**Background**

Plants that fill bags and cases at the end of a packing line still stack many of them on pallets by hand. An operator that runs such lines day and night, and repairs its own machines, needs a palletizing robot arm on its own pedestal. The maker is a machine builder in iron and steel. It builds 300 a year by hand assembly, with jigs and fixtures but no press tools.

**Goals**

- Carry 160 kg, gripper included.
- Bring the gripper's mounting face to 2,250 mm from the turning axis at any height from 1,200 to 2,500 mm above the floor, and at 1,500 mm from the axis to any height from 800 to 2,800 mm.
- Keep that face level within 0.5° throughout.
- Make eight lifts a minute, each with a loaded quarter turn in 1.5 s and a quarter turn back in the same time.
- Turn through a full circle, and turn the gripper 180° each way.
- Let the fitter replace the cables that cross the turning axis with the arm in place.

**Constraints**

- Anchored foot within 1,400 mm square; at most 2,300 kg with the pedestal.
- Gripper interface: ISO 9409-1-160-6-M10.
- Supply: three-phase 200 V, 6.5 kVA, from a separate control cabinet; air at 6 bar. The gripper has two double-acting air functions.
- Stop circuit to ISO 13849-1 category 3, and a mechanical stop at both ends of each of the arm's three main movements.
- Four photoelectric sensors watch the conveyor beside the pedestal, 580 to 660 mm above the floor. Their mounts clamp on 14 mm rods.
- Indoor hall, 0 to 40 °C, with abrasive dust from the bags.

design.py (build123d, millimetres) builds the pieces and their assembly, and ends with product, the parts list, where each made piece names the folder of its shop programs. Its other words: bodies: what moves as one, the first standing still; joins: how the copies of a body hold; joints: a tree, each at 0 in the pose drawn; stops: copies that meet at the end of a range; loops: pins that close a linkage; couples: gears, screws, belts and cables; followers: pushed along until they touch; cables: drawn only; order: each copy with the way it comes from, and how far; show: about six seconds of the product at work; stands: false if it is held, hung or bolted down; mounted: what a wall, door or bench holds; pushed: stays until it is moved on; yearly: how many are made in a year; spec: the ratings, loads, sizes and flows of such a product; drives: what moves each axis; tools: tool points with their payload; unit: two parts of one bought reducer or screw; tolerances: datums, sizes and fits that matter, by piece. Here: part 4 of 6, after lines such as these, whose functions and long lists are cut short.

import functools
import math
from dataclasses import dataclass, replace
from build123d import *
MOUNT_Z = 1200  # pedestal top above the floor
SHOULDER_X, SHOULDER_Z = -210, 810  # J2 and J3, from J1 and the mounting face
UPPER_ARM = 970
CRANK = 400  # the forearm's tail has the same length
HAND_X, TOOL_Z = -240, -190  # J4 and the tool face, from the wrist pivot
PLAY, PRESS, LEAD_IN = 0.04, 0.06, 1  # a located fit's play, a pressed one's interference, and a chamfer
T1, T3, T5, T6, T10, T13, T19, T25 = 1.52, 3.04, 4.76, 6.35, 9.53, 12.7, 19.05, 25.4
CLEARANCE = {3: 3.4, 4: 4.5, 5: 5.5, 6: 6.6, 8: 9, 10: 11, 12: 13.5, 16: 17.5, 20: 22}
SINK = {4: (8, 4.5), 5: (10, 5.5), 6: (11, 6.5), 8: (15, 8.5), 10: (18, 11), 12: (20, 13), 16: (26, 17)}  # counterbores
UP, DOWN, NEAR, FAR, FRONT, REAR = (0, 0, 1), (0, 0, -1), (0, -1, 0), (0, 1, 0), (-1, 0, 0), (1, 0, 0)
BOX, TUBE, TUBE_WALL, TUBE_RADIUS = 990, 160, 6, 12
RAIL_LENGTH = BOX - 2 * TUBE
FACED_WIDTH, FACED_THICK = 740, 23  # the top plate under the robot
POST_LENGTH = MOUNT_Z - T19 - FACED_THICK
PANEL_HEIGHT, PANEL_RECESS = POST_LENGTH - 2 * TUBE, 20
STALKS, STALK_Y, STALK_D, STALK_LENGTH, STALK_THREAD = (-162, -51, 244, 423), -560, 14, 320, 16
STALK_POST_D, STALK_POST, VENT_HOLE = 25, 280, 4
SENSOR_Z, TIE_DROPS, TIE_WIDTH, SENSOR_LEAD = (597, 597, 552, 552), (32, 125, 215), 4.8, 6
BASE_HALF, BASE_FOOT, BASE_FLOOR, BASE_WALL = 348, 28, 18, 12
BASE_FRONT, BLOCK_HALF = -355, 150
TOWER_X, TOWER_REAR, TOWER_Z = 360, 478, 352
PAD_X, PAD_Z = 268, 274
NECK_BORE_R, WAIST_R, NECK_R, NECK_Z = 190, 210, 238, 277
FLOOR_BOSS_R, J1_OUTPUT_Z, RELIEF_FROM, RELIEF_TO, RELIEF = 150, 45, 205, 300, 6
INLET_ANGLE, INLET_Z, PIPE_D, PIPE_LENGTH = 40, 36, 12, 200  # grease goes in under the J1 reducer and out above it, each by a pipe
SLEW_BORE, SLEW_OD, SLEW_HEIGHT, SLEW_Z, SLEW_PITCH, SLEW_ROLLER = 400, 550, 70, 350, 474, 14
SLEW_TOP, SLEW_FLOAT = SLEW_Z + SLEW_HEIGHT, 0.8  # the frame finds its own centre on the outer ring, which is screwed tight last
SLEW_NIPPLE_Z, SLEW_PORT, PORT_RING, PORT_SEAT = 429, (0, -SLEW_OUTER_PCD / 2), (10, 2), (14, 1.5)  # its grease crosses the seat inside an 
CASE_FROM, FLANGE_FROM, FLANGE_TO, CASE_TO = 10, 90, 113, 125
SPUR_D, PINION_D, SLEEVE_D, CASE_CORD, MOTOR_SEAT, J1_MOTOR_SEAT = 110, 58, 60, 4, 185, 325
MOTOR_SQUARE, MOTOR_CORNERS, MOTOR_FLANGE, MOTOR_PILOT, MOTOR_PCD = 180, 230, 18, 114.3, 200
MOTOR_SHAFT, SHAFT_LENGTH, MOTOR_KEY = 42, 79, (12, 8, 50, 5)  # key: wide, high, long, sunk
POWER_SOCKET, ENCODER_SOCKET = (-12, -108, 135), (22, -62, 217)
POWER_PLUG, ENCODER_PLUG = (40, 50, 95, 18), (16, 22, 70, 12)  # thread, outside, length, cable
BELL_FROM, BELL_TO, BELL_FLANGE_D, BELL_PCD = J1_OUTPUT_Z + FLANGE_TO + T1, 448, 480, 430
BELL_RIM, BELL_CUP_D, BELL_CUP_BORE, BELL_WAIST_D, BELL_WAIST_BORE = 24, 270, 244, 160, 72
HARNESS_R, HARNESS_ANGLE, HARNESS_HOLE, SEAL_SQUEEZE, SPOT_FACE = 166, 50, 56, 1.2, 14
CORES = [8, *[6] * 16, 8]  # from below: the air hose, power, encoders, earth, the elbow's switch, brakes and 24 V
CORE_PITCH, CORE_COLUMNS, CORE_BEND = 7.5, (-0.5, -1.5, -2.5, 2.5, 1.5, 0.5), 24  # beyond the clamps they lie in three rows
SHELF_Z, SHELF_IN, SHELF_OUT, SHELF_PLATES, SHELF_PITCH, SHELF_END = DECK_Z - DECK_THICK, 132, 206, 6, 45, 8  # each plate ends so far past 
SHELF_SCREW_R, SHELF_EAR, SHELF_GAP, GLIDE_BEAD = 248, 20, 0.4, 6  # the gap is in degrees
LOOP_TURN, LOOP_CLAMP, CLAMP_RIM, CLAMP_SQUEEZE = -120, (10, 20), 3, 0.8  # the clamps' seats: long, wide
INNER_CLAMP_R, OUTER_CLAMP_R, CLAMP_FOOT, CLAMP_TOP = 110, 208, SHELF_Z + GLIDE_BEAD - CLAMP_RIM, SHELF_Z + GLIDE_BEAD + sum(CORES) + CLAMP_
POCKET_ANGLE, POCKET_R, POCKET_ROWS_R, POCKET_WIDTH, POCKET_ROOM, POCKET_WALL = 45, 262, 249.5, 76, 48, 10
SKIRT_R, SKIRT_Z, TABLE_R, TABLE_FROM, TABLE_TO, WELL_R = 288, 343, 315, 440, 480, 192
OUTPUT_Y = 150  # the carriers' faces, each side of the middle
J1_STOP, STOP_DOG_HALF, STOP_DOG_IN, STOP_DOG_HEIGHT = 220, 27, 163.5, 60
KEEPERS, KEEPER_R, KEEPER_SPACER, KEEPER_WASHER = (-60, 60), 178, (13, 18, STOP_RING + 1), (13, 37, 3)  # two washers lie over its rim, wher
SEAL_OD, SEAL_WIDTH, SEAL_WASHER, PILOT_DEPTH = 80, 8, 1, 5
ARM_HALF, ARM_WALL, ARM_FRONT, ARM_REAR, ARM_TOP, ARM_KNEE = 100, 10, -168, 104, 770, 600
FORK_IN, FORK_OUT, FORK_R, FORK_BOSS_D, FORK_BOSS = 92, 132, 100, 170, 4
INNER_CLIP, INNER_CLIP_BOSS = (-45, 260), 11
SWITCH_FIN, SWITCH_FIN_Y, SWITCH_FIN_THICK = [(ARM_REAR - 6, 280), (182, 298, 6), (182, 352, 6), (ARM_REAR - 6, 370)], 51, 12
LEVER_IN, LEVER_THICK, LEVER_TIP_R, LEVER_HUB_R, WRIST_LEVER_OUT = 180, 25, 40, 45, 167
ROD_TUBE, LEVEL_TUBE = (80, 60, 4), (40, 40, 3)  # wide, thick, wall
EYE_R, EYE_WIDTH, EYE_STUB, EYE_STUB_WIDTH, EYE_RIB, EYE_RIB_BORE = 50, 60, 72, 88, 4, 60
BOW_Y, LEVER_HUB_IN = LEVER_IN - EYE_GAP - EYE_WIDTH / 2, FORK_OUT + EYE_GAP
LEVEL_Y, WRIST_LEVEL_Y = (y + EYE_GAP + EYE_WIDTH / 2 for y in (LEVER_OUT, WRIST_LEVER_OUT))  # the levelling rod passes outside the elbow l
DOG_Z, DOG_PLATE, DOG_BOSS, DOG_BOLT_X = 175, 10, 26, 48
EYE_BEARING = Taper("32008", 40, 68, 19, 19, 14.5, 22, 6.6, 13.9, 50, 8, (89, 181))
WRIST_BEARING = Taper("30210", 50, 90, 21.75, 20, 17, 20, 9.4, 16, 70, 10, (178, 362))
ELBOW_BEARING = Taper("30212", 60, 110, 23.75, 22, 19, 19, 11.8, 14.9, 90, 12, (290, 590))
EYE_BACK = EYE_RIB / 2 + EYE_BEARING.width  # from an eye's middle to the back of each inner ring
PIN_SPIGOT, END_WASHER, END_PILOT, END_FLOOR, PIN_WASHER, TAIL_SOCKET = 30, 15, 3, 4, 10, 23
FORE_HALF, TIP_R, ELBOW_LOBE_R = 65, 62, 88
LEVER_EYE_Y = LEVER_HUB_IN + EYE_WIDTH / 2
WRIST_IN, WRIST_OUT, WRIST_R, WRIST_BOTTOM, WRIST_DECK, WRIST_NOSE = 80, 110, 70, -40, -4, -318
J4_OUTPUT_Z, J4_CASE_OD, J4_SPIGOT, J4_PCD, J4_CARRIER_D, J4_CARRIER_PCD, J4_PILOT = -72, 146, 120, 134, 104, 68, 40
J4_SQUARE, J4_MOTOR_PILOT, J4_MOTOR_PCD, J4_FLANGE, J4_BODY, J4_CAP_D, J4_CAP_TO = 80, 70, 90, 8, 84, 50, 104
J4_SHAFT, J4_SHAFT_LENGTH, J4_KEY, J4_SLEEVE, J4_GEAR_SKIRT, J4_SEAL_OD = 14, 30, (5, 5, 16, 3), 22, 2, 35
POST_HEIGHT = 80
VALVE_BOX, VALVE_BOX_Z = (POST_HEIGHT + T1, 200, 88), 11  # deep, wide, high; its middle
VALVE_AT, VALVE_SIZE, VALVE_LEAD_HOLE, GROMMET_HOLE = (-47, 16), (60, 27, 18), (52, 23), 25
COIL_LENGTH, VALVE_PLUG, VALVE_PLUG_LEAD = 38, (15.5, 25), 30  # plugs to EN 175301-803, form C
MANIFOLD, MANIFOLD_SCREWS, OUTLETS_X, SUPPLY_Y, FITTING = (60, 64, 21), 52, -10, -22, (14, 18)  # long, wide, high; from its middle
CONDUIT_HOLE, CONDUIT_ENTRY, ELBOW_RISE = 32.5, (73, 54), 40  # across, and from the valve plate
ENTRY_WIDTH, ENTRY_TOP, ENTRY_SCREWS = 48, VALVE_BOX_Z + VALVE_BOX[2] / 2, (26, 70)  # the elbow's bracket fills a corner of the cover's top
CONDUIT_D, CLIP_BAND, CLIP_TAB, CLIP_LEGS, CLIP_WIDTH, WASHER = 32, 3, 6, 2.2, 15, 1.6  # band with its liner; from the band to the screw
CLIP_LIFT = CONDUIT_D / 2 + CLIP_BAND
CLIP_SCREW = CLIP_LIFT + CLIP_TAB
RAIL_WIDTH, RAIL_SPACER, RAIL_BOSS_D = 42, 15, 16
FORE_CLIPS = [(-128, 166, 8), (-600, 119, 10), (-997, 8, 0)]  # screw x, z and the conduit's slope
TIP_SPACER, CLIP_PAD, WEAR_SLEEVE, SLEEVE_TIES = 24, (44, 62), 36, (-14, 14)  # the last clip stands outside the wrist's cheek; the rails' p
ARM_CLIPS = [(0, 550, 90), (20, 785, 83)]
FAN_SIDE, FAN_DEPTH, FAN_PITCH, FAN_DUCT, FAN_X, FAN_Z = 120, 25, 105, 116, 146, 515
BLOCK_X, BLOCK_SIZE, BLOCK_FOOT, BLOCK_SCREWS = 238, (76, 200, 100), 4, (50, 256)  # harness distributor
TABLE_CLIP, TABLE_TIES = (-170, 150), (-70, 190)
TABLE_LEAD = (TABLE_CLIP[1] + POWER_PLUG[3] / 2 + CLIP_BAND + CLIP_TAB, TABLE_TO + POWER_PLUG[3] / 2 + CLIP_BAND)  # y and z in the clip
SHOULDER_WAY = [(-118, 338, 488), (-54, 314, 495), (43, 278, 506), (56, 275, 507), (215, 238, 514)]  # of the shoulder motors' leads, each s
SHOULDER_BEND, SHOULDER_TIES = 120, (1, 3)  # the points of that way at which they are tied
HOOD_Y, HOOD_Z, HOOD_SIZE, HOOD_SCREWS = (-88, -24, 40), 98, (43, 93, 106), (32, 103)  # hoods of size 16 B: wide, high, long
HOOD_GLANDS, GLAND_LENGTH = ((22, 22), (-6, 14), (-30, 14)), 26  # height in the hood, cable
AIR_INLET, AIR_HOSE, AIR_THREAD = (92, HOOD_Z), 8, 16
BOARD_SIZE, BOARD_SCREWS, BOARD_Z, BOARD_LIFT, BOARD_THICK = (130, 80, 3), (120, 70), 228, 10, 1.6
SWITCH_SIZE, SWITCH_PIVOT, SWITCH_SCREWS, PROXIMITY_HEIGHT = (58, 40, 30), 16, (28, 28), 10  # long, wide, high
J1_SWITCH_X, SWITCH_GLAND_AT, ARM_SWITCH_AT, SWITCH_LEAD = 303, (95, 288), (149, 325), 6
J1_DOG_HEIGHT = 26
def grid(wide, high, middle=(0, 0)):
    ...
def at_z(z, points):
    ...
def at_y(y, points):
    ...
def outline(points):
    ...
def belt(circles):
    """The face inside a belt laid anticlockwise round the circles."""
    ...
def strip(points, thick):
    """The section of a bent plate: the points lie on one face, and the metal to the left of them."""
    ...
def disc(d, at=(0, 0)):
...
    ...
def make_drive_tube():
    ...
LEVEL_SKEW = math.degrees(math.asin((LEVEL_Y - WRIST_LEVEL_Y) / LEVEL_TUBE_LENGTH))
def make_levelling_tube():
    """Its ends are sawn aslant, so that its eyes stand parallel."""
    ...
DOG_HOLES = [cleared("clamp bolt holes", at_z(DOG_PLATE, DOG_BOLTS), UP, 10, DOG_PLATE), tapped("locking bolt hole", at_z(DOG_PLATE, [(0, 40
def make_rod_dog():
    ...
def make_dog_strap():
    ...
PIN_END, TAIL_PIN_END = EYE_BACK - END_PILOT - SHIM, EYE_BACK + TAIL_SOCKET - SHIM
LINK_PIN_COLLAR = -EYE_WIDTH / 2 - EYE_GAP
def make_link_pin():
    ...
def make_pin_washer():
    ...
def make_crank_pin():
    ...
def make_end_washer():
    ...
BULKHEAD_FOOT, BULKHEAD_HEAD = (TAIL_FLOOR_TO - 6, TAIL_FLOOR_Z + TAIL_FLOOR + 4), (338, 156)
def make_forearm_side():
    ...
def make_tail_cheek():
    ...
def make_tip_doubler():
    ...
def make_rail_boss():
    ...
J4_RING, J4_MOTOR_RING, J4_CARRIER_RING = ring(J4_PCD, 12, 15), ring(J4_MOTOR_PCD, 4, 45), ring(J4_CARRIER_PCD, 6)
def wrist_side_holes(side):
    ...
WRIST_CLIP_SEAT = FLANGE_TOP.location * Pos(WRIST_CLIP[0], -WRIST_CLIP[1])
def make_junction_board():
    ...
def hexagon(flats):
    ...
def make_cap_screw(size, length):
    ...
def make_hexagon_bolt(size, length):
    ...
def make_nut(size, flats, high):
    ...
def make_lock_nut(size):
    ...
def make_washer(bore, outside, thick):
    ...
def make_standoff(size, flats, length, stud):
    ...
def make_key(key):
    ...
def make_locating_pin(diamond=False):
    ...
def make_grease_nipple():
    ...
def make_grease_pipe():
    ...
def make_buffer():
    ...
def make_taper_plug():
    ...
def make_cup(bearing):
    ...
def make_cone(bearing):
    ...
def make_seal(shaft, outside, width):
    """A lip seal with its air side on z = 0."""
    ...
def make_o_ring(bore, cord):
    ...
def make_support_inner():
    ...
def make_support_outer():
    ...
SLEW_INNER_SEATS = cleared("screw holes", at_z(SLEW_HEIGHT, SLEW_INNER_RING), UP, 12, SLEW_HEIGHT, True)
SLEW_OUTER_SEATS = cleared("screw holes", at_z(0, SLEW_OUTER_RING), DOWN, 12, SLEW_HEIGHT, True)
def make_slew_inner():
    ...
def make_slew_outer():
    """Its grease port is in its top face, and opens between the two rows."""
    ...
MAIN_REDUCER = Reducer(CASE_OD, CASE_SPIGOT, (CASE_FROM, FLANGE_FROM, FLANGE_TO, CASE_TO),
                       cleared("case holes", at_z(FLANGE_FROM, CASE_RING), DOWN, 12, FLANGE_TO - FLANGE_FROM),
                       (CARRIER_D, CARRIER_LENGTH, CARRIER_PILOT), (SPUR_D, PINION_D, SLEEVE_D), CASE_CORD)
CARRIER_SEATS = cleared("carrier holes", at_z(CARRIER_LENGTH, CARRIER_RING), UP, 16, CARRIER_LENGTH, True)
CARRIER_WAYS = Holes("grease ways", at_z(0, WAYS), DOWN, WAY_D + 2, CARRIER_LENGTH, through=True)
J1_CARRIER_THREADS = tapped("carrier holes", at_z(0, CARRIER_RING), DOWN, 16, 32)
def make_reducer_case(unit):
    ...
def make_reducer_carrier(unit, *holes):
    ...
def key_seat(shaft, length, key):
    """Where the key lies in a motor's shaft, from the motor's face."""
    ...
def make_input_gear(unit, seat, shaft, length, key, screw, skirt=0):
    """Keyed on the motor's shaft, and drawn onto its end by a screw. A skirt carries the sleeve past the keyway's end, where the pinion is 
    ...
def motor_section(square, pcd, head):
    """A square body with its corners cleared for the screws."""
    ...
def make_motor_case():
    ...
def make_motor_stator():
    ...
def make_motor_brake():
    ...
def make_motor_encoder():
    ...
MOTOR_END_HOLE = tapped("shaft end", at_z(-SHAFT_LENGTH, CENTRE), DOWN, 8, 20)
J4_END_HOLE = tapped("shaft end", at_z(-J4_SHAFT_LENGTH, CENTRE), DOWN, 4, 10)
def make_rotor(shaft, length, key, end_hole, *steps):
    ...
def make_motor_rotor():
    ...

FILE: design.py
def make_plug(plug):
    """A screw-coupled round plug; its cable leaves along z."""
    thread, outside, length, cable = plug
    return lathe_piece(Turned(stepped(0, (outside, 0.3 * length), (0.85 * outside, 0.7 * length), (0.95 * outside, 0.8 * length), (cable + 6, length), edge=LEAD_IN),
                              [(thread / 2, 0), (thread / 2, thread / 2 + 0.5), (0, thread / 2 + 0.5)]))


J4_STATOR, J4_ROTOR = (72, 12, 44), 40  # diameter, from, to
J4_BRAKE, J4_BRAKE_DISC = (64, 30, 58), (46, 66, 72)  # outside, bore, from; diameter, from, to
J4_PLUG, J4_SOCKET_BOX = (12, 16, 44, 6), 18  # power and encoder; they pass the valve plate's grommet
J4_SOCKETS = [(0, -VALVE_LEAD_HOLE[0], VALVE_LEAD_HOLE[1] - WRIST_DECK + side * (J4_SOCKET_BOX + 2) / 2) for side in (-1, 1)]


def make_j4_motor_case():
    with BuildPart() as case:
        layer(oblong(J4_SQUARE, J4_SQUARE, 5) - [disc(CLEARANCE[5], p) for p in J4_MOTOR_RING], 0, J4_FLANGE)
        layer(disc(J4_MOTOR_PILOT), -3, 0)
        layer(motor_section(J4_SQUARE, J4_MOTOR_PCD, 8), J4_FLANGE, J4_BODY)
        spin([(0, J4_BODY), (J4_CAP_D / 2, J4_BODY), (J4_CAP_D / 2, J4_CAP_TO, 8), (0, J4_CAP_TO)])
        for x, y, z in J4_SOCKETS:  # angled, and facing the front
            slab(oblong(J4_SOCKET_BOX, J4_SOCKET_BOX, 3, (x + J4_SOCKET_BOX / 2, z)), y - J4_SOCKET_BOX / 2, 3 - J4_SQUARE / 2)
            wall(disc(J4_PLUG[0], (y, z)), x - J4_PLUG[0] / 2, x + 3)
        layer(disc(J4_STATOR[0]), J4_FLANGE, J4_BODY - 4, mode=Mode.SUBTRACT)
        layer(disc(J4_CAP_D - 8), J4_BODY + 2, J4_CAP_TO - 5, mode=Mode.SUBTRACT)
        layer(disc(J4_SHAFT + 1.1), -3, J4_BODY + 2, mode=Mode.SUBTRACT)
    return case.part


def make_j4_motor_stator():
    d, low, high = J4_STATOR
    return lathe_piece(Turned(stepped(low, (d, high)), stepped(low, (J4_ROTOR + 1, high), bore=True)))


def make_j4_motor_brake():
    (outside, bore, start), (d, low, high), end = J4_BRAKE, J4_BRAKE_DISC, J4_BODY - 4
    return lathe_piece(Turned(stepped(start, (outside, end)), stepped(start, (bore, low - 0.2), (d + 2, high + 0.2), (bore, end), bore=True)))


def make_j4_motor_rotor():
    (_, low, high), (d, disc_from, disc_to) = J4_STATOR, J4_BRAKE_DISC
    return make_rotor(J4_SHAFT, J4_SHAFT_LENGTH, J4_KEY, J4_END_HOLE, (J4_SHAFT + 1, low + 4), (J4_ROTOR, high - 4),
                      (J4_SHAFT + 1, disc_from), (d, disc_to), (J4_SHAFT + 1, J4_BODY + 8), (34, J4_BODY + 10))


# ================================================================ bought: fan, switches, sensors, valves
FAN_HUB, FAN_STRUT, FAN_BLADES, GUARD_WIRE = 42, 3.4, 7, 1.6


def make_fan_frame():
    corners = grid(FAN_PITCH, FAN_PITCH)
    with BuildPart() as frame:
        for z in (0, FAN_DEPTH - 4):
            layer(oblong(FAN_SIDE, FAN_SIDE, 6), z, z + 4)
        layer(disc(FAN_SIDE - 0.4) + [disc(9, p) for p in corners], 0, FAN_DEPTH)
        layer(disc(FAN_DUCT) + [disc(4.3, p) for p in corners], 0, FAN_DEPTH, mode=Mode.SUBTRACT)
        layer(disc(FAN_HUB) + oblong(FAN_DUCT + 2, 4.4, 0) + oblong(4.4, FAN_DUCT + 2, 0), 0, FAN_STRUT)
    return frame.part


def make_fan_guard():
    corners = grid(FAN_PITCH, FAN_PITCH)
    with BuildPart() as guard:
        rings = [disc(d) - disc(d - 2 * GUARD_WIRE) for d in range(FAN_DUCT, 20, -18)]
        spokes = [oblong(math.sqrt(2) * FAN_PITCH, GUARD_WIRE, 0).rotate(Axis.Z, a) for a in (-45, 45)]
        layer(disc(8, corners[0]) + rings + spokes + [disc(8, p) for p in corners[1:]] - [disc(4.3, p) for p in corners], -GUARD_WIRE, 0)
    return guard.part


def make_fan_rotor():
    low, high = FAN_STRUT + 0.4, FAN_DEPTH - 0.5
    with BuildPart() as rotor:
        for k in range(FAN_BLADES):
            with Locations(Rot(0, 0, 360 * k / FAN_BLADES) * Pos(FAN_DUCT / 4, 0, (low + high) / 2) * Rot(38, 0, 0)):
                Box(FAN_DUCT / 2 - 8, 30, 1.4)
        layer(disc(FAN_HUB), low, high)
    return rotor.part


SWITCH_HOLES = grid(*SWITCH_SCREWS)
SWITCH_HEAD, SWITCH_ROD = 31, SKIRT_Z - 5 - PAD_Z  # the lever's inner face and its tip


def make_limit_switch():
    long, wide, high = SWITCH_SIZE
    with BuildPart() as body:
        layer(oblong(wide, long, 4), 0, high)
        wall(disc(24, (0, SWITCH_PIVOT)), wide / 2, SWITCH_HEAD - 0.3)
        wall(disc(8.1, (0, SWITCH_PIVOT)), wide / 2 - 6, SWITCH_HEAD, Mode.SUBTRACT)
        slab(disc(14, (0, SWITCH_PIVOT)), long / 2, long / 2 + 12)
        slab(disc(10, (0, SWITCH_PIVOT)), -long / 2 - 5, -long / 2)  # reset button
        drill(cleared("screw holes", at_z(high, SWITCH_HOLES[::3]), UP, 5, high, True))
    return body.part


def make_switch_lever():
    with BuildPart() as lever:
        wall(disc(8, (0, SWITCH_PIVOT)), SWITCH_SIZE[1] / 2 - 5.8, SWITCH_HEAD)
        wall(disc(16, (0, SWITCH_PIVOT)), SWITCH_HEAD, SWITCH_HEAD + 12)
        layer(disc(4, (SWITCH_HEAD + 6, 0)), SWITCH_PIVOT, SWITCH_ROD)
    return lever.part


def make_proximity_switch():
    long, wide, _ = SWITCH_SIZE
    return plate_piece(oblong(long, wide, 4), PROXIMITY_HEIGHT, cleared("screw holes", at_z(PROXIMITY_HEIGHT, SWITCH_HOLES[1:3]), UP, 5, PROXIMITY_HEIGHT, True))


SENSOR_AT, SENSOR_SIZE = (25, 44), (22, 30, 44)  # from the middle of its mount
MOUNT_HOLES = tapped("set screw holes", at_y(-12, [(0, -8), (0, 10)]), NEAR, 5, 6, True)


def make_sensor_mount():
    (x, z), (wide, deep, high) = SENSOR_AT, SENSOR_SIZE
    with BuildPart() as mount:
        slab(outline([(-16, -6, 4), (-8, -22, 4), (8, -22, 4), (16, -6, 4), (16, 22, 4), (-16, 22, 4)]), -12, 12)
        slab(strip([(x + wide / 2, z + high / 2 + 3), (x - wide / 2 - 3, z + high / 2 + 3, 4), (x - wide / 2 - 3, 20)], 3), 4 - deep / 2, deep / 2)
        layer(disc(STALK_D + 0.04), -22, 22, mode=Mode.SUBTRACT)
        drill(MOUNT_HOLES)
    return mount.part


def make_sensor():
    (x, z), (wide, deep, high) = SENSOR_AT, SENSOR_SIZE
    with BuildPart() as sensor:
        slab(oblong(wide, high, 2, (x, z)), -deep / 2, deep / 2)
        for lens in (-9, 9):
            slab(disc(12, (x, z + lens)), -deep / 2, 1 - deep / 2, mode=Mode.SUBTRACT)
    return sensor.part


def make_cable_tie(thick, thin):
    """Round two rods or leads; the thin one lies toward -x."""
    first, second = (0, 0, thick / 2), (-(thick + thin) / 2, 0, thin / 2)
    with BuildPart() as tie:
        layer(belt([(x, y, r + 1.2) for x, y, r in (first, second)]) + oblong(6, 6, 1, (thick / 2 + 3, 0)) - belt([first, second]), 0, TIE_WIDTH)
    return tie.part


def make_sleeve_tie():
    """Holds the conduit's wear sleeve on each side of a clip."""
    return plate_piece(disc(2 * CLIP_LIFT - 0.2) + oblong(6, 6, 1, (CLIP_LIFT + 2, 0)) - disc(2 * CLIP_LIFT - 2), TIE_WIDTH)


def make_manifold():
    """The supply comes in at its end, the hand's four tubes go in from behind, and two silencers look down."""
    (long, wide, high), (d, reach) = MANIFOLD, FITTING
    with BuildPart() as manifold:
        layer(oblong(long, wide, 1) - [disc(CLEARANCE[4], (0, k * MANIFOLD_SCREWS / 2)) for k in (-1, 1)], 0, high)
        for outlet in grid(VALVE_SIZE[2], VALVE_SIZE[2], (OUTLETS_X, 0)):
            layer(disc(d, outlet) - disc(AIR_HOSE, outlet), 0, -reach)
        wall(disc(d, (SUPPLY_Y, high / 2)) - disc(AIR_HOSE, (SUPPLY_Y, high / 2)), long / 2, long / 2 + reach)
        for x in (-22, -6):
            slab(disc(12, (x, high / 2)), -wide / 2, -wide / 2 - 10)
    return manifold.part


def make_valve_body():
    long, high, thick = VALVE_SIZE
    return plate_piece(oblong(long, high, 1), thick)


def make_valve_coil():
    long, high, thick = VALVE_SIZE
    with BuildPart() as coil:
        layer(oblong(COIL_LENGTH, high - 2, 0, ((long + COIL_LENGTH) / 2, 0)), 0.3, thick - 0.3)
        wall(disc(12, (0, thick / 2)), long / 2 + COIL_LENGTH, long / 2 + COIL_LENGTH + 4)
    return coil.part


def make_valve_plug():
    (long, high, thick), (wide, tall) = VALVE_SIZE, VALVE_PLUG
    with BuildPart() as plug:
        slab(oblong(wide, wide, 2, (long / 2 + COIL_LENGTH - wide, thick / 2)), high / 2 - 1, high / 2 - 1 + tall)
        wall(disc(10, (VALVE_PLUG_LEAD, thick / 2)), long / 2 + COIL_LENGTH - wide, long / 2 + COIL_LENGTH)
    return plug.part


# ================================================================ bought: connectors and clips
SOCKET_RISE, SOCKET_BACK = 26, 20


def make_socket():
    wide, high, _ = HOOD_SIZE
    with BuildPart() as socket:
        layer(oblong(wide, HOOD_SCREWS[1] + 12, 4) - [disc(CLEARANCE[4], p) for p in grid(*HOOD_SCREWS)], 0, 4)
        layer(oblong(wide, high, 4), 4, SOCKET_RISE)
        layer(oblong(wide - 11, high - 11, 3), -SOCKET_BACK, SOCKET_RISE + 12)
        for side in (-1, 1):  # the locking lever
            lever = [(-30, 8, 3), (-8, 8, 3), (4, 20, 3), (28, 12, 3), (34, 22, 3), (12, 34, 3), (8, 46, 3), (-8, 46, 3), (-14, 24, 3), (-30, 18, 3)]
            wall(outline(lever) - disc(6.2, (0, 38)), side * wide / 2, side * (wide / 2 + 2.5))
    return socket.part


def make_hood():
    wide, high, long = HOOD_SIZE
    with BuildPart() as hood:
        wall(outline([(-high / 2, SOCKET_RISE), (high / 2, SOCKET_RISE), (high / 2 - 4, long, 6), (2 - high / 2, long, 6)]), 0.1 - wide / 2, wide / 2 - 0.1)
        layer(oblong(wide - 10.8, high - 10.8, 3), SOCKET_RISE, long - 6, mode=Mode.SUBTRACT)
        for y, d in HOOD_GLANDS:
            layer(hexagon(d + 6).moved(Location((0, y))), long, long + 8)
            layer(disc(d + 5, (0, y)), long + 8, long + GLAND_LENGTH)
    return hood.part


def make_gland():
    with BuildPart() as gland:
        Turned(stepped(-8, (12, 0), (14, 18)), stepped(-8, (6, 18), bore=True)).spin()
        for low in (0, 8):
            layer(hexagon(15) - disc(12), low, low + 4)
    return gland.part


def make_air_inlet():
    with BuildPart() as inlet:
        layer(hexagon(19), 0, 8)
        Turned(stepped(-T5 - 14, (14, -T5 - 6), (AIR_THREAD, 0), (15, 20)), stepped(-T5 - 14, (AIR_HOSE, 20), bore=True)).spin()
    return inlet.part


BLOCK_FRONT, BLOCK_REAR, BLOCK_SIDE, BLOCK_GLAND = BLOCK_X - BLOCK_SIZE[0] / 2, BLOCK_X + BLOCK_SIZE[0] / 2, BLOCK_SIZE[1] / 2, 10
BLOCK_TOP, BLOCK_INLET_Z = TABLE_TO + BLOCK_SIZE[2], 545
BAND_SOCKET, BAND_SOCKET_LENGTH, BAND_PLUG_D, BAND_PLUG_RISE, BAND_PLUG_REACH = 58, 20, 70, 56, 56
BLOCK_OUTLETS = {"J3": (-60, 504, 532), "J2": (60, 504, 532), "J1": (0, 542, 568)}  # y, and the heights of power and encoder leads
CONDUIT_Y = ARM_HALF - ARM_WALL - INNER_CLIP_BOSS - CLIP_LIFT
CONDUIT_GLAND = Plane((BLOCK_FRONT - 6, CONDUIT_Y, BLOCK_TOP + 8), z_dir=(-2, 0, 3))
FAN_GLAND, ARM_SWITCH_GLAND = (84, FAN_Z), (30, 566)


def make_distributor():
    """The band from the base plugs into its socket; the leads of motors, fan and arm end on its terminals."""
    deep, wide, high = BLOCK_SIZE
    with BuildPart() as block:
        layer(oblong(deep, BLOCK_SCREWS[1] + 16, 4, (BLOCK_X, 0)) - [disc(CLEARANCE[6], p) for p in grid(*BLOCK_SCREWS, (BLOCK_X, 0))], TABLE_TO, TABLE_TO + BLOCK_FOOT)
        layer(oblong(deep, wide, 4, (BLOCK_X, 0)), TABLE_TO, BLOCK_TOP)
        for y, power, encoder in BLOCK_OUTLETS.values():
            wall(disc(POWER_PLUG[3] + 7, (y, power)) + disc(ENCODER_PLUG[3] + 7, (y, encoder)), BLOCK_REAR, BLOCK_REAR + BLOCK_GLAND)
        for gland in (FAN_GLAND, ARM_SWITCH_GLAND):
            wall(disc(12, gland), BLOCK_FRONT - BLOCK_GLAND, BLOCK_FRONT)
        slab(disc(BAND_SOCKET, (BLOCK_X, BLOCK_INLET_Z)), BLOCK_SIDE, BLOCK_SIDE + BAND_SOCKET_LENGTH)
        extrude(CONDUIT_GLAND * disc(CONDUIT_D + 8), amount=-40)
        layer(oblong(deep - 6, wide - 6, 2, (BLOCK_X, 0)), TABLE_TO + BLOCK_FOOT, BLOCK_TOP - 3, mode=Mode.SUBTRACT)
    return block.part


def make_band_plug():
    """An angled plug with a coupling nut; the cores leave along x."""
    with BuildPart() as plug:
        Turned(stepped(0, (BAND_PLUG_D, BAND_SOCKET_LENGTH + 4), (BAND_SOCKET, BAND_PLUG_RISE), edge=LEAD_IN)).spin()
        with Locations((0, 0, BAND_PLUG_RISE)):
            Sphere(BAND_SOCKET / 2 + 1)
        wall(disc(HARNESS_HOLE, (0, BAND_PLUG_RISE)), 0, BAND_PLUG_REACH)
        layer(disc(BAND_SOCKET), 0, BAND_SOCKET_LENGTH + 0.5, mode=Mode.SUBTRACT)
    return plug.part


ELBOW_THREAD, ELBOW_REACH = 32, 40


def make_conduit_elbow():
    """Stands on z = 0; the conduit leaves along x."""
    d = CONDUIT_D + 7
    with BuildPart() as elbow:
        layer(disc(ELBOW_THREAD), -10, 0)
        layer(hexagon(d - 1), 0, 7)
        layer(disc(d - 4), 7, ELBOW_RISE)
        with Locations((0, 0, ELBOW_RISE)):
            Sphere(d / 2 - 1)
        wall(disc(d - 4, (0, ELBOW_RISE)), 0, ELBOW_REACH - 18)
        wall(disc(d, (0, ELBOW_RISE)), ELBOW_REACH - 18, ELBOW_REACH)
        layer(disc(ELBOW_THREAD - 6), -10, ELBOW_RISE, mode=Mode.SUBTRACT)
        wall(disc(ELBOW_THREAD - 5, (0, ELBOW_RISE)), -6, ELBOW_REACH, Mode.SUBTRACT)
    return elbow.part


def make_clip_band(d):
    """Its screw stands on z; the cable runs along y, toward -x."""
    lift = d / 2 + CLIP_BAND
    screw = lift + CLIP_TAB
    with BuildPart() as band:
        slab(disc(2 * lift, (-screw, lift)) + oblong(screw + 7.5, CLIP_LEGS, 0, ((7.5 - screw) / 2, CLIP_LEGS / 2)) - disc(2 * lift - 2, (-screw, lift)),
             -CLIP_WIDTH / 2, CLIP_WIDTH / 2)
        layer(disc(6.4), 0, CLIP_LEGS, mode=Mode.SUBTRACT)
    return band.part


def make_clip_liner(d, long=CLIP_WIDTH + 2.4):
    lift = d / 2 + CLIP_BAND
    middle = (-lift - CLIP_TAB, lift)
    with BuildPart() as liner:
        slab(disc(2 * lift - 2, middle) - disc(d, middle), -long / 2, long / 2)
    return liner.part


CORE_Z = [SHELF_Z + GLIDE_BEAD + sum(CORES[:k]) + d / 2 for k, d in enumerate(CORES)]
CORE_GRID = [(row * CORE_PITCH, column * CORE_PITCH) for row in (1, 0, -1) for column in CORE_COLUMNS]


def make_harness_seal():
    return plate_piece(disc(HARNESS_HOLE + 2 * SEAL_SQUEEZE) - [disc(d, at) for d, at in zip(CORES, CORE_GRID)], BELL_RIM - 4)


def make_loop_clamp():
    """The upper half of a clamp; the lower half is the same. They are pushed over the band's edges and into their seat."""
    (long, wide), high, last = LOOP_CLAMP, (CLAMP_TOP - CLAMP_FOOT) / 2 + CLAMP_SQUEEZE, (CORE_Z[-1] - CORE_Z[0]) / 2
    with BuildPart() as clamp:
        wall(oblong(wide + 2 * CLAMP_SQUEEZE, high, 0, (0, high / 2)) - oblong(CORES[1], 2 * last, 0) - disc(CORES[-1], (0, last)), 0, long)
    return clamp.part


def make_grommet(hole, panel):
    return lathe_piece(Turned(stepped(-2, (hole + 3, 0), (hole, panel), (hole + 3, panel + 2)), stepped(-2, (hole - 8, panel + 2), bore=True)))


RING_TERMINAL_HOLE, RING_TERMINAL_B, RING_TERMINAL_T, RING_TERMINAL_F = 8.4, 15, 1, 13.7  # hole, outside, thickness, from the screw to the sleeve
RING_TERMINAL_H, RING_TERMINAL_BARREL, RING_TERMINAL_BARRELL, RING_TERMINAL_SLEEVE = 13.5, 5.6, 6.2, 6.7  # sleeve's length, barrel and its length, sleeve
LOCK_WASHER = 0.8


def make_ring_terminal_terminal():
    with BuildPart() as terminal:
        with BuildSketch():
            Circle(RING_TERMINAL_B / 2)
            with Locations((RING_TERMINAL_F / 2 - 0.1, 0)):
                Rectangle(RING_TERMINAL_F - 0.2, 0.85 * RING_TERMINAL_BARREL)  # the neck, which runs into the barrel
            Circle(RING_TERMINAL_HOLE / 2, mode=Mode.SUBTRACT)
        extrude(amount=RING_TERMINAL_T)
        with BuildSketch(Plane.YZ.offset(RING_TERMINAL_F - 0.8)):
            with Locations((0, RING_TERMINAL_BARREL / 2)):
                Circle(RING_TERMINAL_BARREL / 2)
                Circle(RING_TERMINAL_BARREL / 2 - RING_TERMINAL_T, mode=Mode.SUBTRACT)
        extrude(amount=RING_TERMINAL_BARRELL)
    return terminal.part


def make_ring_terminal_sleeve():
    with BuildPart() as sleeve:
        with BuildSketch(Plane.YZ.offset(RING_TERMINAL_F)):
            with Locations((0, RING_TERMINAL_BARREL / 2)):
                Circle(RING_TERMINAL_SLEEVE / 2)
                Circle(RING_TERMINAL_BARREL / 2 + 0.03, mode=Mode.SUBTRACT)
        extrude(amount=RING_TERMINAL_H)
        fillet(sleeve.edges().filter_by(GeomType.CIRCLE).group_by(Axis.X)[-1].sort_by(SortBy.RADIUS)[-1], 0.2)
    return sleeve.part


# ================================================================ where things stand
TO_NEAR, TO_FAR, TO_FRONT, TO_REAR = (Plane((0, 0, 0), x_dir=x, z_dir=z).location for x, z in ((REAR, NEAR), (FRONT, FAR), (NEAR, FRONT), (FAR, REAR)))
FLIP = Rot(180, 0, 0)
AT_MOUNT = Pos(0, 0, MOUNT_Z)
AT_SHOULDER = AT_MOUNT * Pos(SHOULDER_X, 0, SHOULDER_Z)
AT_ELBOW = AT_SHOULDER * Pos(0, 0, UPPER_ARM)
AT_WRIST = AT_ELBOW * Pos(TIP[0], 0, TIP[1])
AT_TOOL = AT_WRIST * Pos(HAND_X, 0, TOOL_Z)
AT_ROD, AT_BOW = AT_SHOULDER * Pos(CRANK, 0, 0), AT_SHOULDER * Pos(ANCHOR[0], BOW_Y, ANCHOR[1])
AT_LEVELLING = AT_ELBOW * Pos(LEVEL[0], LEVEL_Y, LEVEL[1]) * Rot(0, math.degrees(math.atan2(*TIP)), 0)
ROD_ENDS = [(AT_ROD, Pos(0, 0, UPPER_ARM)), (AT_LEVELLING, Pos(0, WRIST_LEVEL_Y - LEVEL_Y, LEVEL_ROD))]
AT_DOG, AT_STRAP = AT_ROD * Pos(0, -ROD_TUBE[1] / 2, DOG_Z) * TO_NEAR, AT_ROD * Pos(0, ROD_TUBE[1] / 2 + T10, DOG_Z) * TO_NEAR
AT_SLEW = AT_MOUNT * Pos(0, 0, SLEW_Z)
AT_J1 = AT_MOUNT * Pos(0, 0, J1_OUTPUT_Z)
AT_DRIVES = [AT_SHOULDER * Pos(0, OUTPUT_Y, 0) * TO_FAR, AT_SHOULDER * Pos(0, -OUTPUT_Y, 0) * TO_NEAR]  # J2, J3
AT_PLATES = [place * Pos(0, 0, FLANGE_TO) for place in AT_DRIVES]
AT_J1_INPUT = AT_J1 * Rot(0, 0, -90)
AT_MOTORS = [AT_J1_INPUT * Pos(0, 0, J1_MOTOR_SEAT), *[place * Pos(0, 0, MOTOR_SEAT) for place in AT_DRIVES]]
AT_J4, AT_J4_MOTOR = AT_WRIST * Pos(HAND_X, 0, J4_OUTPUT_Z), AT_WRIST * Pos(HAND_X, 0, WRIST_DECK)
AT_J4_PLUGS = [AT_J4_MOTOR * Pos(socket) * TO_FRONT for socket in J4_SOCKETS]
AT_COVER, AT_CONNECTORS = AT_MOUNT * Pos(BASE_FRONT, 0, 0) * TO_FRONT, AT_MOUNT * Pos(TOWER_REAR, 0, 0) * TO_REAR
AT_SOCKETS = [AT_CONNECTORS * Pos(y, HOOD_Z, T5) for y in HOOD_Y]
AT_BOARD = AT_CONNECTORS * Pos(0, BOARD_Z, 0) * Rot(0, 180, 0)
AT_SWITCH, AT_PROXIMITY = AT_MOUNT * Pos(J1_SWITCH_X, 0, PAD_Z), AT_SHOULDER * Pos(ARM_SWITCH_AT[0], SWITCH_FIN_Y, ARM_SWITCH_AT[1]) * TO_NEAR

AT_EARTH = AT_MOUNT * Plane(EARTH_HOLE.at[0], x_dir=REAR, z_dir=FAR).location
AT_TABLE_CLIP = AT_MOUNT * Plane(TABLE_HOLES[1].at[0], x_dir=NEAR, z_dir=UP).location
AT_POCKET = AT_MOUNT * Rot(0, 0, POCKET_ANGLE)
AT_LOOP_CLAMPS = [AT_MOUNT * Rot(0, 0, angle) * Pos(r, 0, (CLAMP_FOOT + CLAMP_TOP) / 2) * half
                  for angle, r in ((POCKET_ANGLE, OUTER_CLAMP_R), (HARNESS_ANGLE, INNER_CLAMP_R)) for half in (FLIP, Location())]
AT_STOP_RING = AT_MOUNT * Pos(0, 0, BASE_FLOOR) * Rot(0, 0, 180)
AT_STOP_DOG = AT_J1 * Pos(0, 0, FLANGE_FROM - STOP_DOG_HEIGHT)
AT_CASE_SCREWS = [AT_J1 * seat for seat in MAIN_REDUCER.screws.seats()[2:-2]]  # the other four hold the stop's dog
AT_HARNESS_SEAL = AT_MOUNT * Rot(0, 0, HARNESS_ANGLE) * Pos(HARNESS_R, 0, BELL_TO - BELL_RIM + 2)
AT_BAND_PLUG = AT_MOUNT * Pos(BLOCK_X, BLOCK_SIDE, BLOCK_INLET_Z) * TO_FAR
AT_FAN = AT_MOUNT * Pos(FAN_X - FAN_DEPTH, 0, FAN_Z) * TO_REAR
AT_VALVE_PLATE = AT_WRIST * Pos(WRIST_NOSE, 0, 0) * TO_FRONT
AT_VALVE_COVER = AT_VALVE_PLATE * Pos(0, VALVE_BOX_Z, T5)
AT_MANIFOLD = AT_VALVE_PLATE * Pos(*VALVE_AT, T5)
AT_VALVES = [AT_MANIFOLD * Pos(0, k * (VALVE_SIZE[2] + 1), MANIFOLD[2] + VALVE_SIZE[1] / 2) * Rot(90, 0, 0) for k in range(2)]
AT_ENTRY = AT_WRIST * Pos(WRIST_NOSE - T5 - CONDUIT_ENTRY[1], -CONDUIT_ENTRY[0], ENTRY_TOP) * Rot(0, 0, -6)
AT_SENSORS = [Pos(x, STALK_Y, z) for x, z in zip(STALKS, SENSOR_Z)]
SIDES = [Rot(0, 0, 90 * k) for k in range(4)]
POST_AT = (BOX - TUBE) / 2

# the seven eyes: where each stands, the link that it is in, and the link that carries its pin
EYES = [(AT_ROD * TO_FAR, "drive rod", "crank"), (AT_ROD * Pos(0, 0, UPPER_ARM) * TO_FAR, "drive rod", "forearm"),
        (AT_BOW * TO_NEAR, "bowed link", "frame"), (AT_BOW * Pos(0, 0, UPPER_ARM) * TO_NEAR, "bowed link", "elbow lever"),
        (AT_ELBOW * Pos(LEVEL[0], LEVEL_Y, LEVEL[1]) * TO_FAR, "levelling rod", "elbow lever"),
        (AT_WRIST * Pos(LEVEL[0], WRIST_LEVEL_Y, LEVEL[1]) * TO_FAR, "levelling rod", "wrist"),
        (AT_ELBOW * Pos(0, LEVER_EYE_Y, 0) * TO_FAR, "elbow lever", "upper arm")]
AT_EYES = [eye[0] for eye in EYES]
AT_LINK_PINS = AT_EYES[2:6]
AT_PIN_ENDS = [place * Pos(0, 0, TAIL_PIN_END if k == 1 else PIN_END) for k, place in enumerate(AT_EYES[:6])]
AT_END_SCREWS = [place * Pos(0, 0, EYE_BACK + END_FLOOR + TAIL_SOCKET * (k == 1)) for k, place in enumerate(AT_EYES)]
AT_LINK_WASHERS = [place * Pos(0, 0, LINK_PIN_COLLAR - thick) * FLIP for place, thick in zip(AT_LINK_PINS, (LEVER_THICK, LEVER_THICK, LEVER_THICK, T25))]


def pair(place, offset):
    """Two places, back to back along z."""
    return [place * Pos(0, 0, offset), place * FLIP * Pos(0, 0, offset)]


def seats(place, holes, lift=0.0):
    return [place * seat for seat in holes.seats(lift)]


def on_face(place, points, z):
    return [place * Pos(p[0], p[1], z) for p in points]


def clip_places(place, y, clips):
    return [place * Pos(x, y, z) * TO_NEAR * Rot(0, 0, slope - 90) for x, z, slope in clips]


def beside(line, offset):
    """The corners of a way that keeps its place beside the line; the offset is square to the line's first run."""
    spots = [Vector(p) for p in line]
    ways, corners = [(b - a).normalized() for a, b in zip(spots, spots[1:])], []
    for spot, before, after in zip(spots, ways[:1] + ways, ways + ways[-1:]):
        shift = offset.dot(after) / (1 + before.dot(after))
        corners.append(tuple(spot + offset - before * shift))
        offset -= (before + after) * shift
    return corners


def shoulder_way(side):
    """The corners of a shoulder motor's two leads, where they are tied together."""
    line = [(x, side * y, z) for x, y, z in SHOULDER_WAY]
    run = Vector(line[1]) - Vector(line[0])
    return line, beside(line, Vector(-run.Y, run.X).normalized() * side * (POWER_PLUG[3] + ENCODER_PLUG[3]) / 2)


def tie_places(side):
    power, encoder = ([Vector(p) for p in line] for line in shoulder_way(side))
    runs = [(power[k], (power[k + 1] - power[k]).normalized(), power[k] - encoder[k]) for k in SHOULDER_TIES]
    return [AT_MOUNT * Plane(at - way * TIE_WIDTH / 2, x_dir=apart - way * apart.dot(way), z_dir=way).location for at, way, apart in runs]


FORE_RAIL_Y, ARM_RAIL_Y = -FORE_HALF - RAIL_SPACER, -FORK_OUT
AT_RAIL_HOLES = clip_places(AT_ELBOW, FORE_RAIL_Y - T5, FORE_CLIPS)
AT_CLIPS = [*clip_places(AT_SHOULDER, ARM_RAIL_Y - T5, ARM_CLIPS), *AT_RAIL_HOLES[:2], AT_RAIL_HOLES[2] * Pos(0, 0, TIP_SPACER), AT_WRIST * WRIST_CLIP_SEAT * Rot(0, 0, 180)]
AT_SLEEVE_TIES = [place * Pos(-CLIP_SCREW, y - TIE_WIDTH / 2, CLIP_LIFT) * TO_FAR for place in AT_CLIPS[:5] for y in SLEEVE_TIES]
AT_LEAD_TIES = [*tie_places(1), *tie_places(-1), *[AT_MOUNT * Pos(x, *TABLE_LEAD) * TO_FRONT for x in TABLE_TIES]]
AT_CLIP_SCREWS = [place * Pos(0, 0, CLIP_LEGS + WASHER) for place in AT_CLIPS]
NEAR_WRIST, FAR_WRIST = wrist_side_holes(-1), wrist_side_holes(1)
AT_PIPES = [*seats(AT_MOUNT, J1_INLET[0]), *seats(AT_MOUNT, BELL_OUTLET[2])]
AT_TAPER_PLUGS = [seats(place, holes, -1)[0] for place, holes in ((AT_MOUNT, BELL_OUTLET[0]), (AT_SHOULDER, ARM_OUTLET[0]), (AT_SHOULDER, CRANK_OUTLET[0]))]
AT_NIPPLES = [AT_PIPES[0] * Pos(0, 0, PIPE_LENGTH), *[seats(place, PLATE_PORTS)[1] for place in AT_PLATES], *seats(AT_MOUNT, SLEW_NIPPLE_HOLE), *seats(AT_WRIST, NEAR_WRIST[2])]
AT_OUTLETS = [AT_PIPES[1] * Pos(0, 0, PIPE_LENGTH), *[seats(place, PLATE_PORTS)[0] for place in AT_PLATES], *seats(AT_WRIST, FAR_WRIST[2])]
AT_BUFFERS = [seat for place, stops in ((AT_MOUNT, FRAME_BUFFERS), (AT_SHOULDER, ARM_BUFFERS)) for holes in stops for seat in seats(place, holes)]
AT_BUFFERS += [seat for holes in STOP_SEAT_HOLES for seat in seats(AT_STOP_RING, holes)]
AT_SUPPORT = AT_SHOULDER * Pos(0, -ARM_HALF, 0) * TO_FAR
AT_INNER_CLIP = AT_SHOULDER * Pos(INNER_CLIP[0], ARM_HALF - ARM_WALL - INNER_CLIP_BOSS, INNER_CLIP[1]) * TO_NEAR
AT_LEAD_CLIPS = [AT_SHOULDER * Pos(p) * TO_REAR for p in LEAD_CLIP_HOLES.at]
J4_SEAT = WRIST_DECK - J4_OUTPUT_Z

if __name__ == "__main__":
    post, rail, panel, stalk, rod_eye, link_pin = make_post(), make_rail(), make_panel(), make_stalk(), make_rod_eye(), make_link_pin()
    motor_plate, end_washer_piece, forearm_side, tail_cheek, tip_doubler = make_motor_plate(), make_end_washer(), make_forearm_side(), make_tail_cheek(), make_tip_doubler()
    reducer_case, carrier = make_reducer_case(MAIN_REDUCER), make_reducer_carrier(MAIN_REDUCER, CARRIER_SEATS, CARRIER_WAYS)
    input_gear, j1_input_gear = (make_input_gear(MAIN_REDUCER, seat, MOTOR_SHAFT, SHAFT_LENGTH, MOTOR_KEY, 8) for seat in (MOTOR_SEAT, J1_MOTOR_SEAT))
    motor_case, stator, brake, encoder, rotor, key = make_motor_case(), make_motor_stator(), make_motor_brake(), make_motor_encoder(), make_motor_rotor(), make_key(MOTOR_KEY)
    power_plug, encoder_plug, case_ring = make_plug(POWER_PLUG), make_plug(ENCODER_PLUG), make_o_ring(MAIN_REDUCER.groove[0], CASE_CORD)
    (eye_cup, eye_cone, eye_seal), (elbow_cup, elbow_cone, elbow_seal), (wrist_cup, wrist_cone, wrist_seal) = (
        (make_cup(b), make_cone(b), make_seal(b.track, b.od, b.seal)) for b in (EYE_BEARING, ELBOW_BEARING, WRIST_BEARING))
    motor_seal, nipple, buffer, taper_plug = make_seal(SLEEVE_D, SEAL_OD, SEAL_WIDTH), make_grease_nipple(), make_buffer(), make_taper_plug()
    sensor_mount, sensor, tie, socket, hood = make_sensor_mount(), make_sensor(), make_cable_tie(STALK_D, SENSOR_LEAD), make_socket(), make_hood()
    clip_band, clip_liner, valve_body, valve_coil = make_clip_band(CONDUIT_D), make_clip_liner(CONDUIT_D, WEAR_SLEEVE), make_valve_body(), make_valve_coil()
    standoff, cover_post, pin_washer = make_standoff(3, 5.5, BOARD_LIFT, 4), make_standoff(5, 8, POST_HEIGHT, 6), make_pin_washer()
    stalk_post, rail_boss, lead_band, lead_liner = make_stalk_post(), make_rail_boss(), make_clip_band(SWITCH_LEAD), make_clip_liner(SWITCH_LEAD)
    loop_clamp, grease_pipe, lead_tie = make_loop_clamp(), make_grease_pipe(), make_cable_tie(POWER_PLUG[3], ENCODER_PLUG[3])
    band_shelf, sleeve_tie, j4_plug, valve_plug = make_band_shelf(), make_sleeve_tie(), make_plug(J4_PLUG), make_valve_plug()
    screw, bolt = make_cap_screw, make_hexagon_bolt
    bulkhead_angle = math.degrees(math.atan2(BULKHEAD_HEAD[1] - BULKHEAD_FOOT[1], BULKHEAD_HEAD[0] - BULKHEAD_FOOT[0]))
    bulkhead_x, bulkhead_z = ((a + b) / 2 for a, b in zip(BULKHEAD_FOOT, BULKHEAD_HEAD))

    assembly = Compound(children=[
        Location() * make_foot_plate(),  # Foot plate-1
        *[Pos(x, y, T19) * Rot(0, 0, 180 * (x < 0 and y < 0)) * post for x, y in grid(2 * POST_AT, 2 * POST_AT)],  # Post
        *[side * Pos(-RAIL_LENGTH / 2, -POST_AT, z) * TO_REAR * rail for z in (T19 + TUBE / 2, MOUNT_Z - FACED_THICK - TUBE / 2) for side in SIDES],  # Rail
        *[side * Pos(0, PANEL_RECESS + T5 - BOX / 2, T19 + POST_LENGTH / 2) * TO_NEAR * panel for side in SIDES],  # Panel
        Pos(0, 0, MOUNT_Z - FACED_THICK) * make_top_plate(),  # Top plate-1
        AT_MOUNT * Pos(LOCATORS[0]) * make_locating_pin(),  # Round locating pin-1
        AT_MOUNT * Pos(LOCATORS[1]) * make_locating_pin(True),  # Diamond locating pin-1
        *[Pos(x, STALK_Y, T19) * stalk_post for x in STALKS],  # Stalk post
        *[Pos(x, STALK_Y, T19 + STALK_POST) * stalk for x in STALKS],  # Stalk
        *[place * sensor_mount for place in AT_SENSORS],  # Sensor mount
        *[place * sensor for place in AT_SENSORS],  # Sensor
        *[seat * screw(5, 6) for place in AT_SENSORS for seat in seats(place, MOUNT_HOLES, 1)],  # Sensor mount screw
        *[place * Pos(0, 0, -drop) * tie for place in AT_SENSORS for drop in TIE_DROPS],  # Cable tie

        AT_MOUNT * make_base(),  # Base-1
        *[place * screw(20, 45) for place in seats(AT_MOUNT, FOOT_HOLES)],  # Foot screw
        *[place * make_nut(20, 30, 18) for place in seats(AT_MOUNT, LIFTING_HOLES)],  # Lifting hole nut
        *[place * bolt(20, 45) for place in seats(AT_MOUNT, LIFTING_HOLES, 20)],  # Lifting hole bolt
        AT_COVER * make_base_cover(),  # Base cover-1
        *[place * screw(6, 12) for place in seats(AT_MOUNT, BASE_COVER_HOLES, T3)],  # Base cover screw
        AT_CONNECTORS * make_connector_plate(),  # Connector plate-1
        *[place * screw(6, 16) for place in seats(AT_MOUNT, CONNECTOR_PLATE_HOLES, T5)],  # Connector plate screw
        *[place * socket for place in AT_SOCKETS],  # Socket
        *[place * screw(4, 10) for place in seats(AT_CONNECTORS, HOOD_HOLES, 4)],  # Socket screw
        *[place * hood for place in AT_SOCKETS],  # Hood
        AT_CONNECTORS * Pos(*AIR_INLET, T5) * make_air_inlet(),  # Air inlet-1
        AT_CONNECTORS * Pos(*AIR_INLET, -2.5) * make_nut(AIR_THREAD, 19, 2.5),  # Air inlet nut-1
        *[place * standoff for place in on_face(AT_BOARD, grid(*BOARD_SCREWS), 0)],  # Standoff
        AT_BOARD * Pos(0, 0, BOARD_LIFT) * make_junction_board(),  # Junction board-1
        *[place * screw(3, 6) for place in on_face(AT_BOARD, grid(*BOARD_SCREWS), BOARD_LIFT + BOARD_THICK)],  # Board screw
        AT_MOUNT * Plane((TOWER_X, *SWITCH_GLAND_AT), z_dir=FRONT).location * make_gland(),  # Cable gland-1
        AT_EARTH * make_washer(8.4, 15, LOCK_WASHER),  # Earth lock washer-1
        AT_EARTH * Pos(0, 0, LOCK_WASHER) * make_ring_terminal_terminal(),  # Earth terminal-1
        AT_EARTH * Pos(0, 0, LOCK_WASHER) * make_ring_terminal_sleeve(),  # Earth terminal sleeve-1
        AT_EARTH * Pos(0, 0, LOCK_WASHER + RING_TERMINAL_T) * bolt(8, 12),  # Earth screw-1
        *[place * loop_clamp for place in AT_LOOP_CLAMPS],  # Loop clamp
        AT_POCKET * Pos(POCKET_R, 0, 0) * TO_REAR * make_pocket_cover(),  # Pocket cover-1
        *[place * screw(5, 10) for place in seats(AT_MOUNT, POCKET_HOLES, T3)],  # Pocket cover screw
        AT_MOUNT * Pos(0, NECK_R, 0) * TO_FAR * make_hatch_cover(),  # Hatch cover-1
        *[place * screw(5, 10) for place in seats(AT_MOUNT, HATCH_HOLES, T3)],  # Hatch cover screw
        *[AT_MOUNT * Rot(0, 0, angle) * Pos(0, 0, SHELF_Z - T5) * band_shelf for angle in SHELF_TURNS],  # Band shelf
        *[place * screw(6, 25) for place in seats(AT_MOUNT, DECK_HOLES)],  # Shelf screw, thread lock
        AT_STOP_RING * make_stop_ring(),  # Stop ring-1
        *[place * make_washer(*KEEPER_SPACER) for place in seats(AT_MOUNT, KEEPER_HOLES)],  # Keeper spacer
        *[place * make_washer(*KEEPER_WASHER) for place in seats(AT_MOUNT, KEEPER_HOLES, KEEPER_SPACER[2])],  # Keeper washer
        *[place * screw(12, 30) for place in seats(AT_MOUNT, KEEPER_HOLES, KEEPER_SPACER[2] + KEEPER_WASHER[2])],  # Keeper screw, thread lock
        AT_SWITCH * make_limit_switch(),  # Limit switch-1
        AT_SWITCH * make_switch_lever(),  # Switch lever-1
        *[place * screw(5, 35) for place in seats(AT_MOUNT, J1_SWITCH_HOLES, SWITCH_SIZE[2] - SINK[5][1])],  # Switch screw
        AT_SLEW * make_slew_inner(),  # Turntable inner ring-1
        AT_SLEW * make_slew_outer(),  # Turntable outer ring-1
        *[place * screw(12, 80) for place in seats(AT_SLEW, SLEW_INNER_SEATS)],  # Inner ring screw
        *[place * screw(12, 80) for place in seats(AT_SLEW, SLEW_OUTER_SEATS)],  # Outer ring screw
        AT_MOUNT * Pos(*SLEW_PORT, SLEW_TOP + PORT_SEAT[1] / 2) * make_o_ring(*PORT_RING),  # Port O-ring-1

        AT_MOUNT * make_frame(),  # Turning frame-1
        AT_MOUNT * make_bell(),  # Bell-1
        AT_HARNESS_SEAL * make_harness_seal(),  # Harness seal-1
        *[place * screw(12, 30) for place in seats(AT_MOUNT, BELL_RIM_HOLES)],  # Bell screw
        AT_J1 * Pos(0, 0, FLANGE_TO) * make_bell_shim(),  # Bell shim-1
        AT_J1 * reducer_case,  # J1 reducer case-1
        AT_J1 * Rot(0, 0, J1_CARRIER_TURN) * make_reducer_carrier(MAIN_REDUCER, J1_CARRIER_THREADS, CARRIER_WAYS),  # J1 reducer carrier-1
        AT_J1_INPUT * j1_input_gear,  # J1 input gear-1
        *[place * screw(12, 45) for place in AT_CASE_SCREWS],  # J1 case screw
        AT_STOP_DOG * make_stop_dog(),  # Stop dog-1
        *[place * screw(12, 110) for place in seats(AT_STOP_DOG, STOP_DOG_HOLES)],  # Stop dog screw
        *[place * screw(16, 55) for place in seats(AT_MOUNT, J1_CARRIER_HOLES)],  # J1 carrier screw
        *[place * reducer_case for place in AT_DRIVES],  # Shoulder reducer case
        *[place * carrier for place in AT_DRIVES],  # Shoulder reducer carrier
        *[place * input_gear for place in AT_DRIVES],  # Shoulder input gear
        *[seat * screw(16, 110) for place in AT_DRIVES for seat in seats(place, CARRIER_SEATS)],  # Shoulder carrier screw, thread seal
        *[place * Pos(0, 0, MAIN_REDUCER.groove[1]) * case_ring for place in (AT_J1, *AT_DRIVES)],  # Case O-ring
        *[place * motor_plate for place in AT_PLATES],  # Motor plate
        *[seat * screw(12, 60) for place in AT_PLATES for seat in seats(place, PLATE_RING_HOLES)],  # Ring screw
        *[place * Pos(0, 0, -PILOT_DEPTH) * FLIP * motor_seal for place in AT_MOTORS],  # Motor seal
        *[place * motor_case for place in AT_MOTORS],  # Motor case
        *[place * stator for place in AT_MOTORS],  # Motor stator
        *[place * brake for place in AT_MOTORS],  # Motor brake
        *[place * encoder for place in AT_MOTORS],  # Motor encoder
        *[place * rotor for place in AT_MOTORS],  # Motor rotor
        *[place * key_seat(MOTOR_SHAFT, SHAFT_LENGTH, MOTOR_KEY) * key for place in AT_MOTORS],  # Motor key
        *[seat * make_washer(8.7, 14, SEAL_WASHER) for place in AT_MOTORS for seat in seats(place, MOTOR_END_HOLE, 8)],  # Input gear seal
        *[seat * screw(8, 25) for place in AT_MOTORS for seat in seats(place, MOTOR_END_HOLE, 8 + SEAL_WASHER)],  # Input gear screw, thread lock
        *[seat * screw(12, 35) for place in AT_MOTORS for seat in on_face(place, MOTOR_RING, MOTOR_FLANGE)],  # Motor screw

        *[place * Pos(POWER_SOCKET) * TO_NEAR * power_plug for place in AT_MOTORS],  # Power plug
        *[place * Pos(ENCODER_SOCKET) * TO_NEAR * encoder_plug for place in AT_MOTORS],  # Encoder plug
        *[place * nipple for place in AT_NIPPLES],  # Grease nipple
        *[place * grease_pipe for place in AT_PIPES],  # Grease pipe
        *[place * taper_plug for place in AT_TAPER_PLUGS],  # Taper plug
        *[place * make_washer(6.2, 10, SEAL_WASHER) for place in AT_OUTLETS],  # Grease plug ring
        *[place * Pos(0, 0, SEAL_WASHER) * bolt(6, 8) for place in AT_OUTLETS],  # Grease outlet plug
        *[place * buffer for place in AT_BUFFERS],  # Buffer
        AT_MOUNT * Pos(0, 0, SKIRT_Z - J1_DOG_HEIGHT) * make_j1_dog(),  # J1 dog-1
        *[place * bolt(6, 35) for place in seats(AT_MOUNT * Pos(0, 0, SKIRT_Z - J1_DOG_HEIGHT), J1_DOG_HOLES)],  # J1 dog screw, thread lock
        AT_MOUNT * make_fan_bracket(),  # Fan bracket-1
        *[place * screw(6, 12) for place in seats(AT_MOUNT, FAN_BRACKET_HOLES, T3)],  # Fan bracket screw
        AT_FAN * make_fan_frame(),  # Fan frame-1
        AT_FAN * make_fan_rotor(),  # Fan rotor-1
        AT_FAN * make_fan_guard(),  # Fan guard-1
        *[place * screw(4, 35) for place in seats(AT_MOUNT, FAN_HOLES, FAN_DEPTH + GUARD_WIRE)],  # Fan screw
        *[place * FLIP * make_lock_nut(4) for place in seats(AT_MOUNT, FAN_HOLES, -T3)],  # Fan nut
        AT_MOUNT * make_distributor(),  # Harness distributor-1
        *[place * screw(6, 12) for place in seats(AT_MOUNT, TABLE_HOLES[0], BLOCK_FOOT)],  # Distributor screw
        AT_BAND_PLUG * make_band_plug(),  # Band plug-1
        AT_TABLE_CLIP * make_clip_band(POWER_PLUG[3]),  # Harness clip band-1
        AT_TABLE_CLIP * make_clip_liner(POWER_PLUG[3]),  # Harness clip liner-1
        AT_TABLE_CLIP * Pos(0, 0, CLIP_LEGS) * screw(6, 12),  # Harness clip screw-1
        *[place * lead_tie for place in AT_LEAD_TIES],  # Lead tie

        AT_SHOULDER * make_upper_arm(),  # Upper arm-1
        AT_PROXIMITY * make_proximity_switch(),  # Proximity switch-1
        *[place * screw(5, 16) for place in seats(AT_SHOULDER, ARM_SWITCH_HOLES, PROXIMITY_HEIGHT - SINK[5][1])],  # Proximity switch screw
        *[place * lead_band for place in AT_LEAD_CLIPS],  # Lead clip band
        *[place * lead_liner for place in AT_LEAD_CLIPS],  # Lead clip liner
        *[place * Pos(0, 0, CLIP_LEGS) * screw(6, 12) for place in AT_LEAD_CLIPS],  # Lead clip screw, thread lock
        seats(AT_SHOULDER, INNER_CLIP_HOLE)[0] * screw(6, 35),  # Inner clip screw-1
        AT_INNER_CLIP * Pos(0, 0, CLIP_LEGS) * make_lock_nut(6),  # Inner clip nut-1
        AT_SUPPORT * make_support_outer(),  # Support bearing outer ring-1
        AT_SUPPORT * make_support_inner(),  # Support bearing inner ring-1
        AT_SHOULDER * make_crank(),  # Crank-1
        AT_EYES[0] * Rot(0, 0, 15) * make_crank_pin(),  # Crank pin-1
        *[place * screw(10, 50) for place in seats(AT_SHOULDER, CRANK_PIN_HOLES)],  # Crank pin screw
        *[place * rod_eye for start, end in ROD_ENDS for place in (start, start * end * FLIP)],  # Rod eye
        AT_ROD * Pos(0, 0, EYE_STUB) * make_drive_tube(),  # Drive tube-1
        AT_LEVELLING * Pos(0, 0, EYE_STUB) * Rot(LEVEL_SKEW, 0, 0) * make_levelling_tube(),  # Levelling tube-1
        AT_DOG * make_rod_dog(),  # Rod dog-1
        AT_STRAP * make_dog_strap(),  # Dog strap-1
        *[place * bolt(10, 80) for place in seats(AT_DOG, DOG_HOLES[0])],  # Dog bolt, thread lock
        *[place * bolt(10, 20) for place in seats(AT_DOG, DOG_HOLES[1], 20 - DOG_PLATE)],  # Dog locking bolt
        *[place * make_nut(10, 16, 8.4) for place in seats(AT_DOG, DOG_HOLES[1])],  # Dog lock nut
        AT_BOW * make_bowed_link(),  # Bowed link-1
        AT_ELBOW * make_elbow_lever(),  # Elbow lever-1
        *[seat * eye_cup for place in AT_EYES for seat in pair(place, EYE_RIB / 2)],  # Eye bearing cup
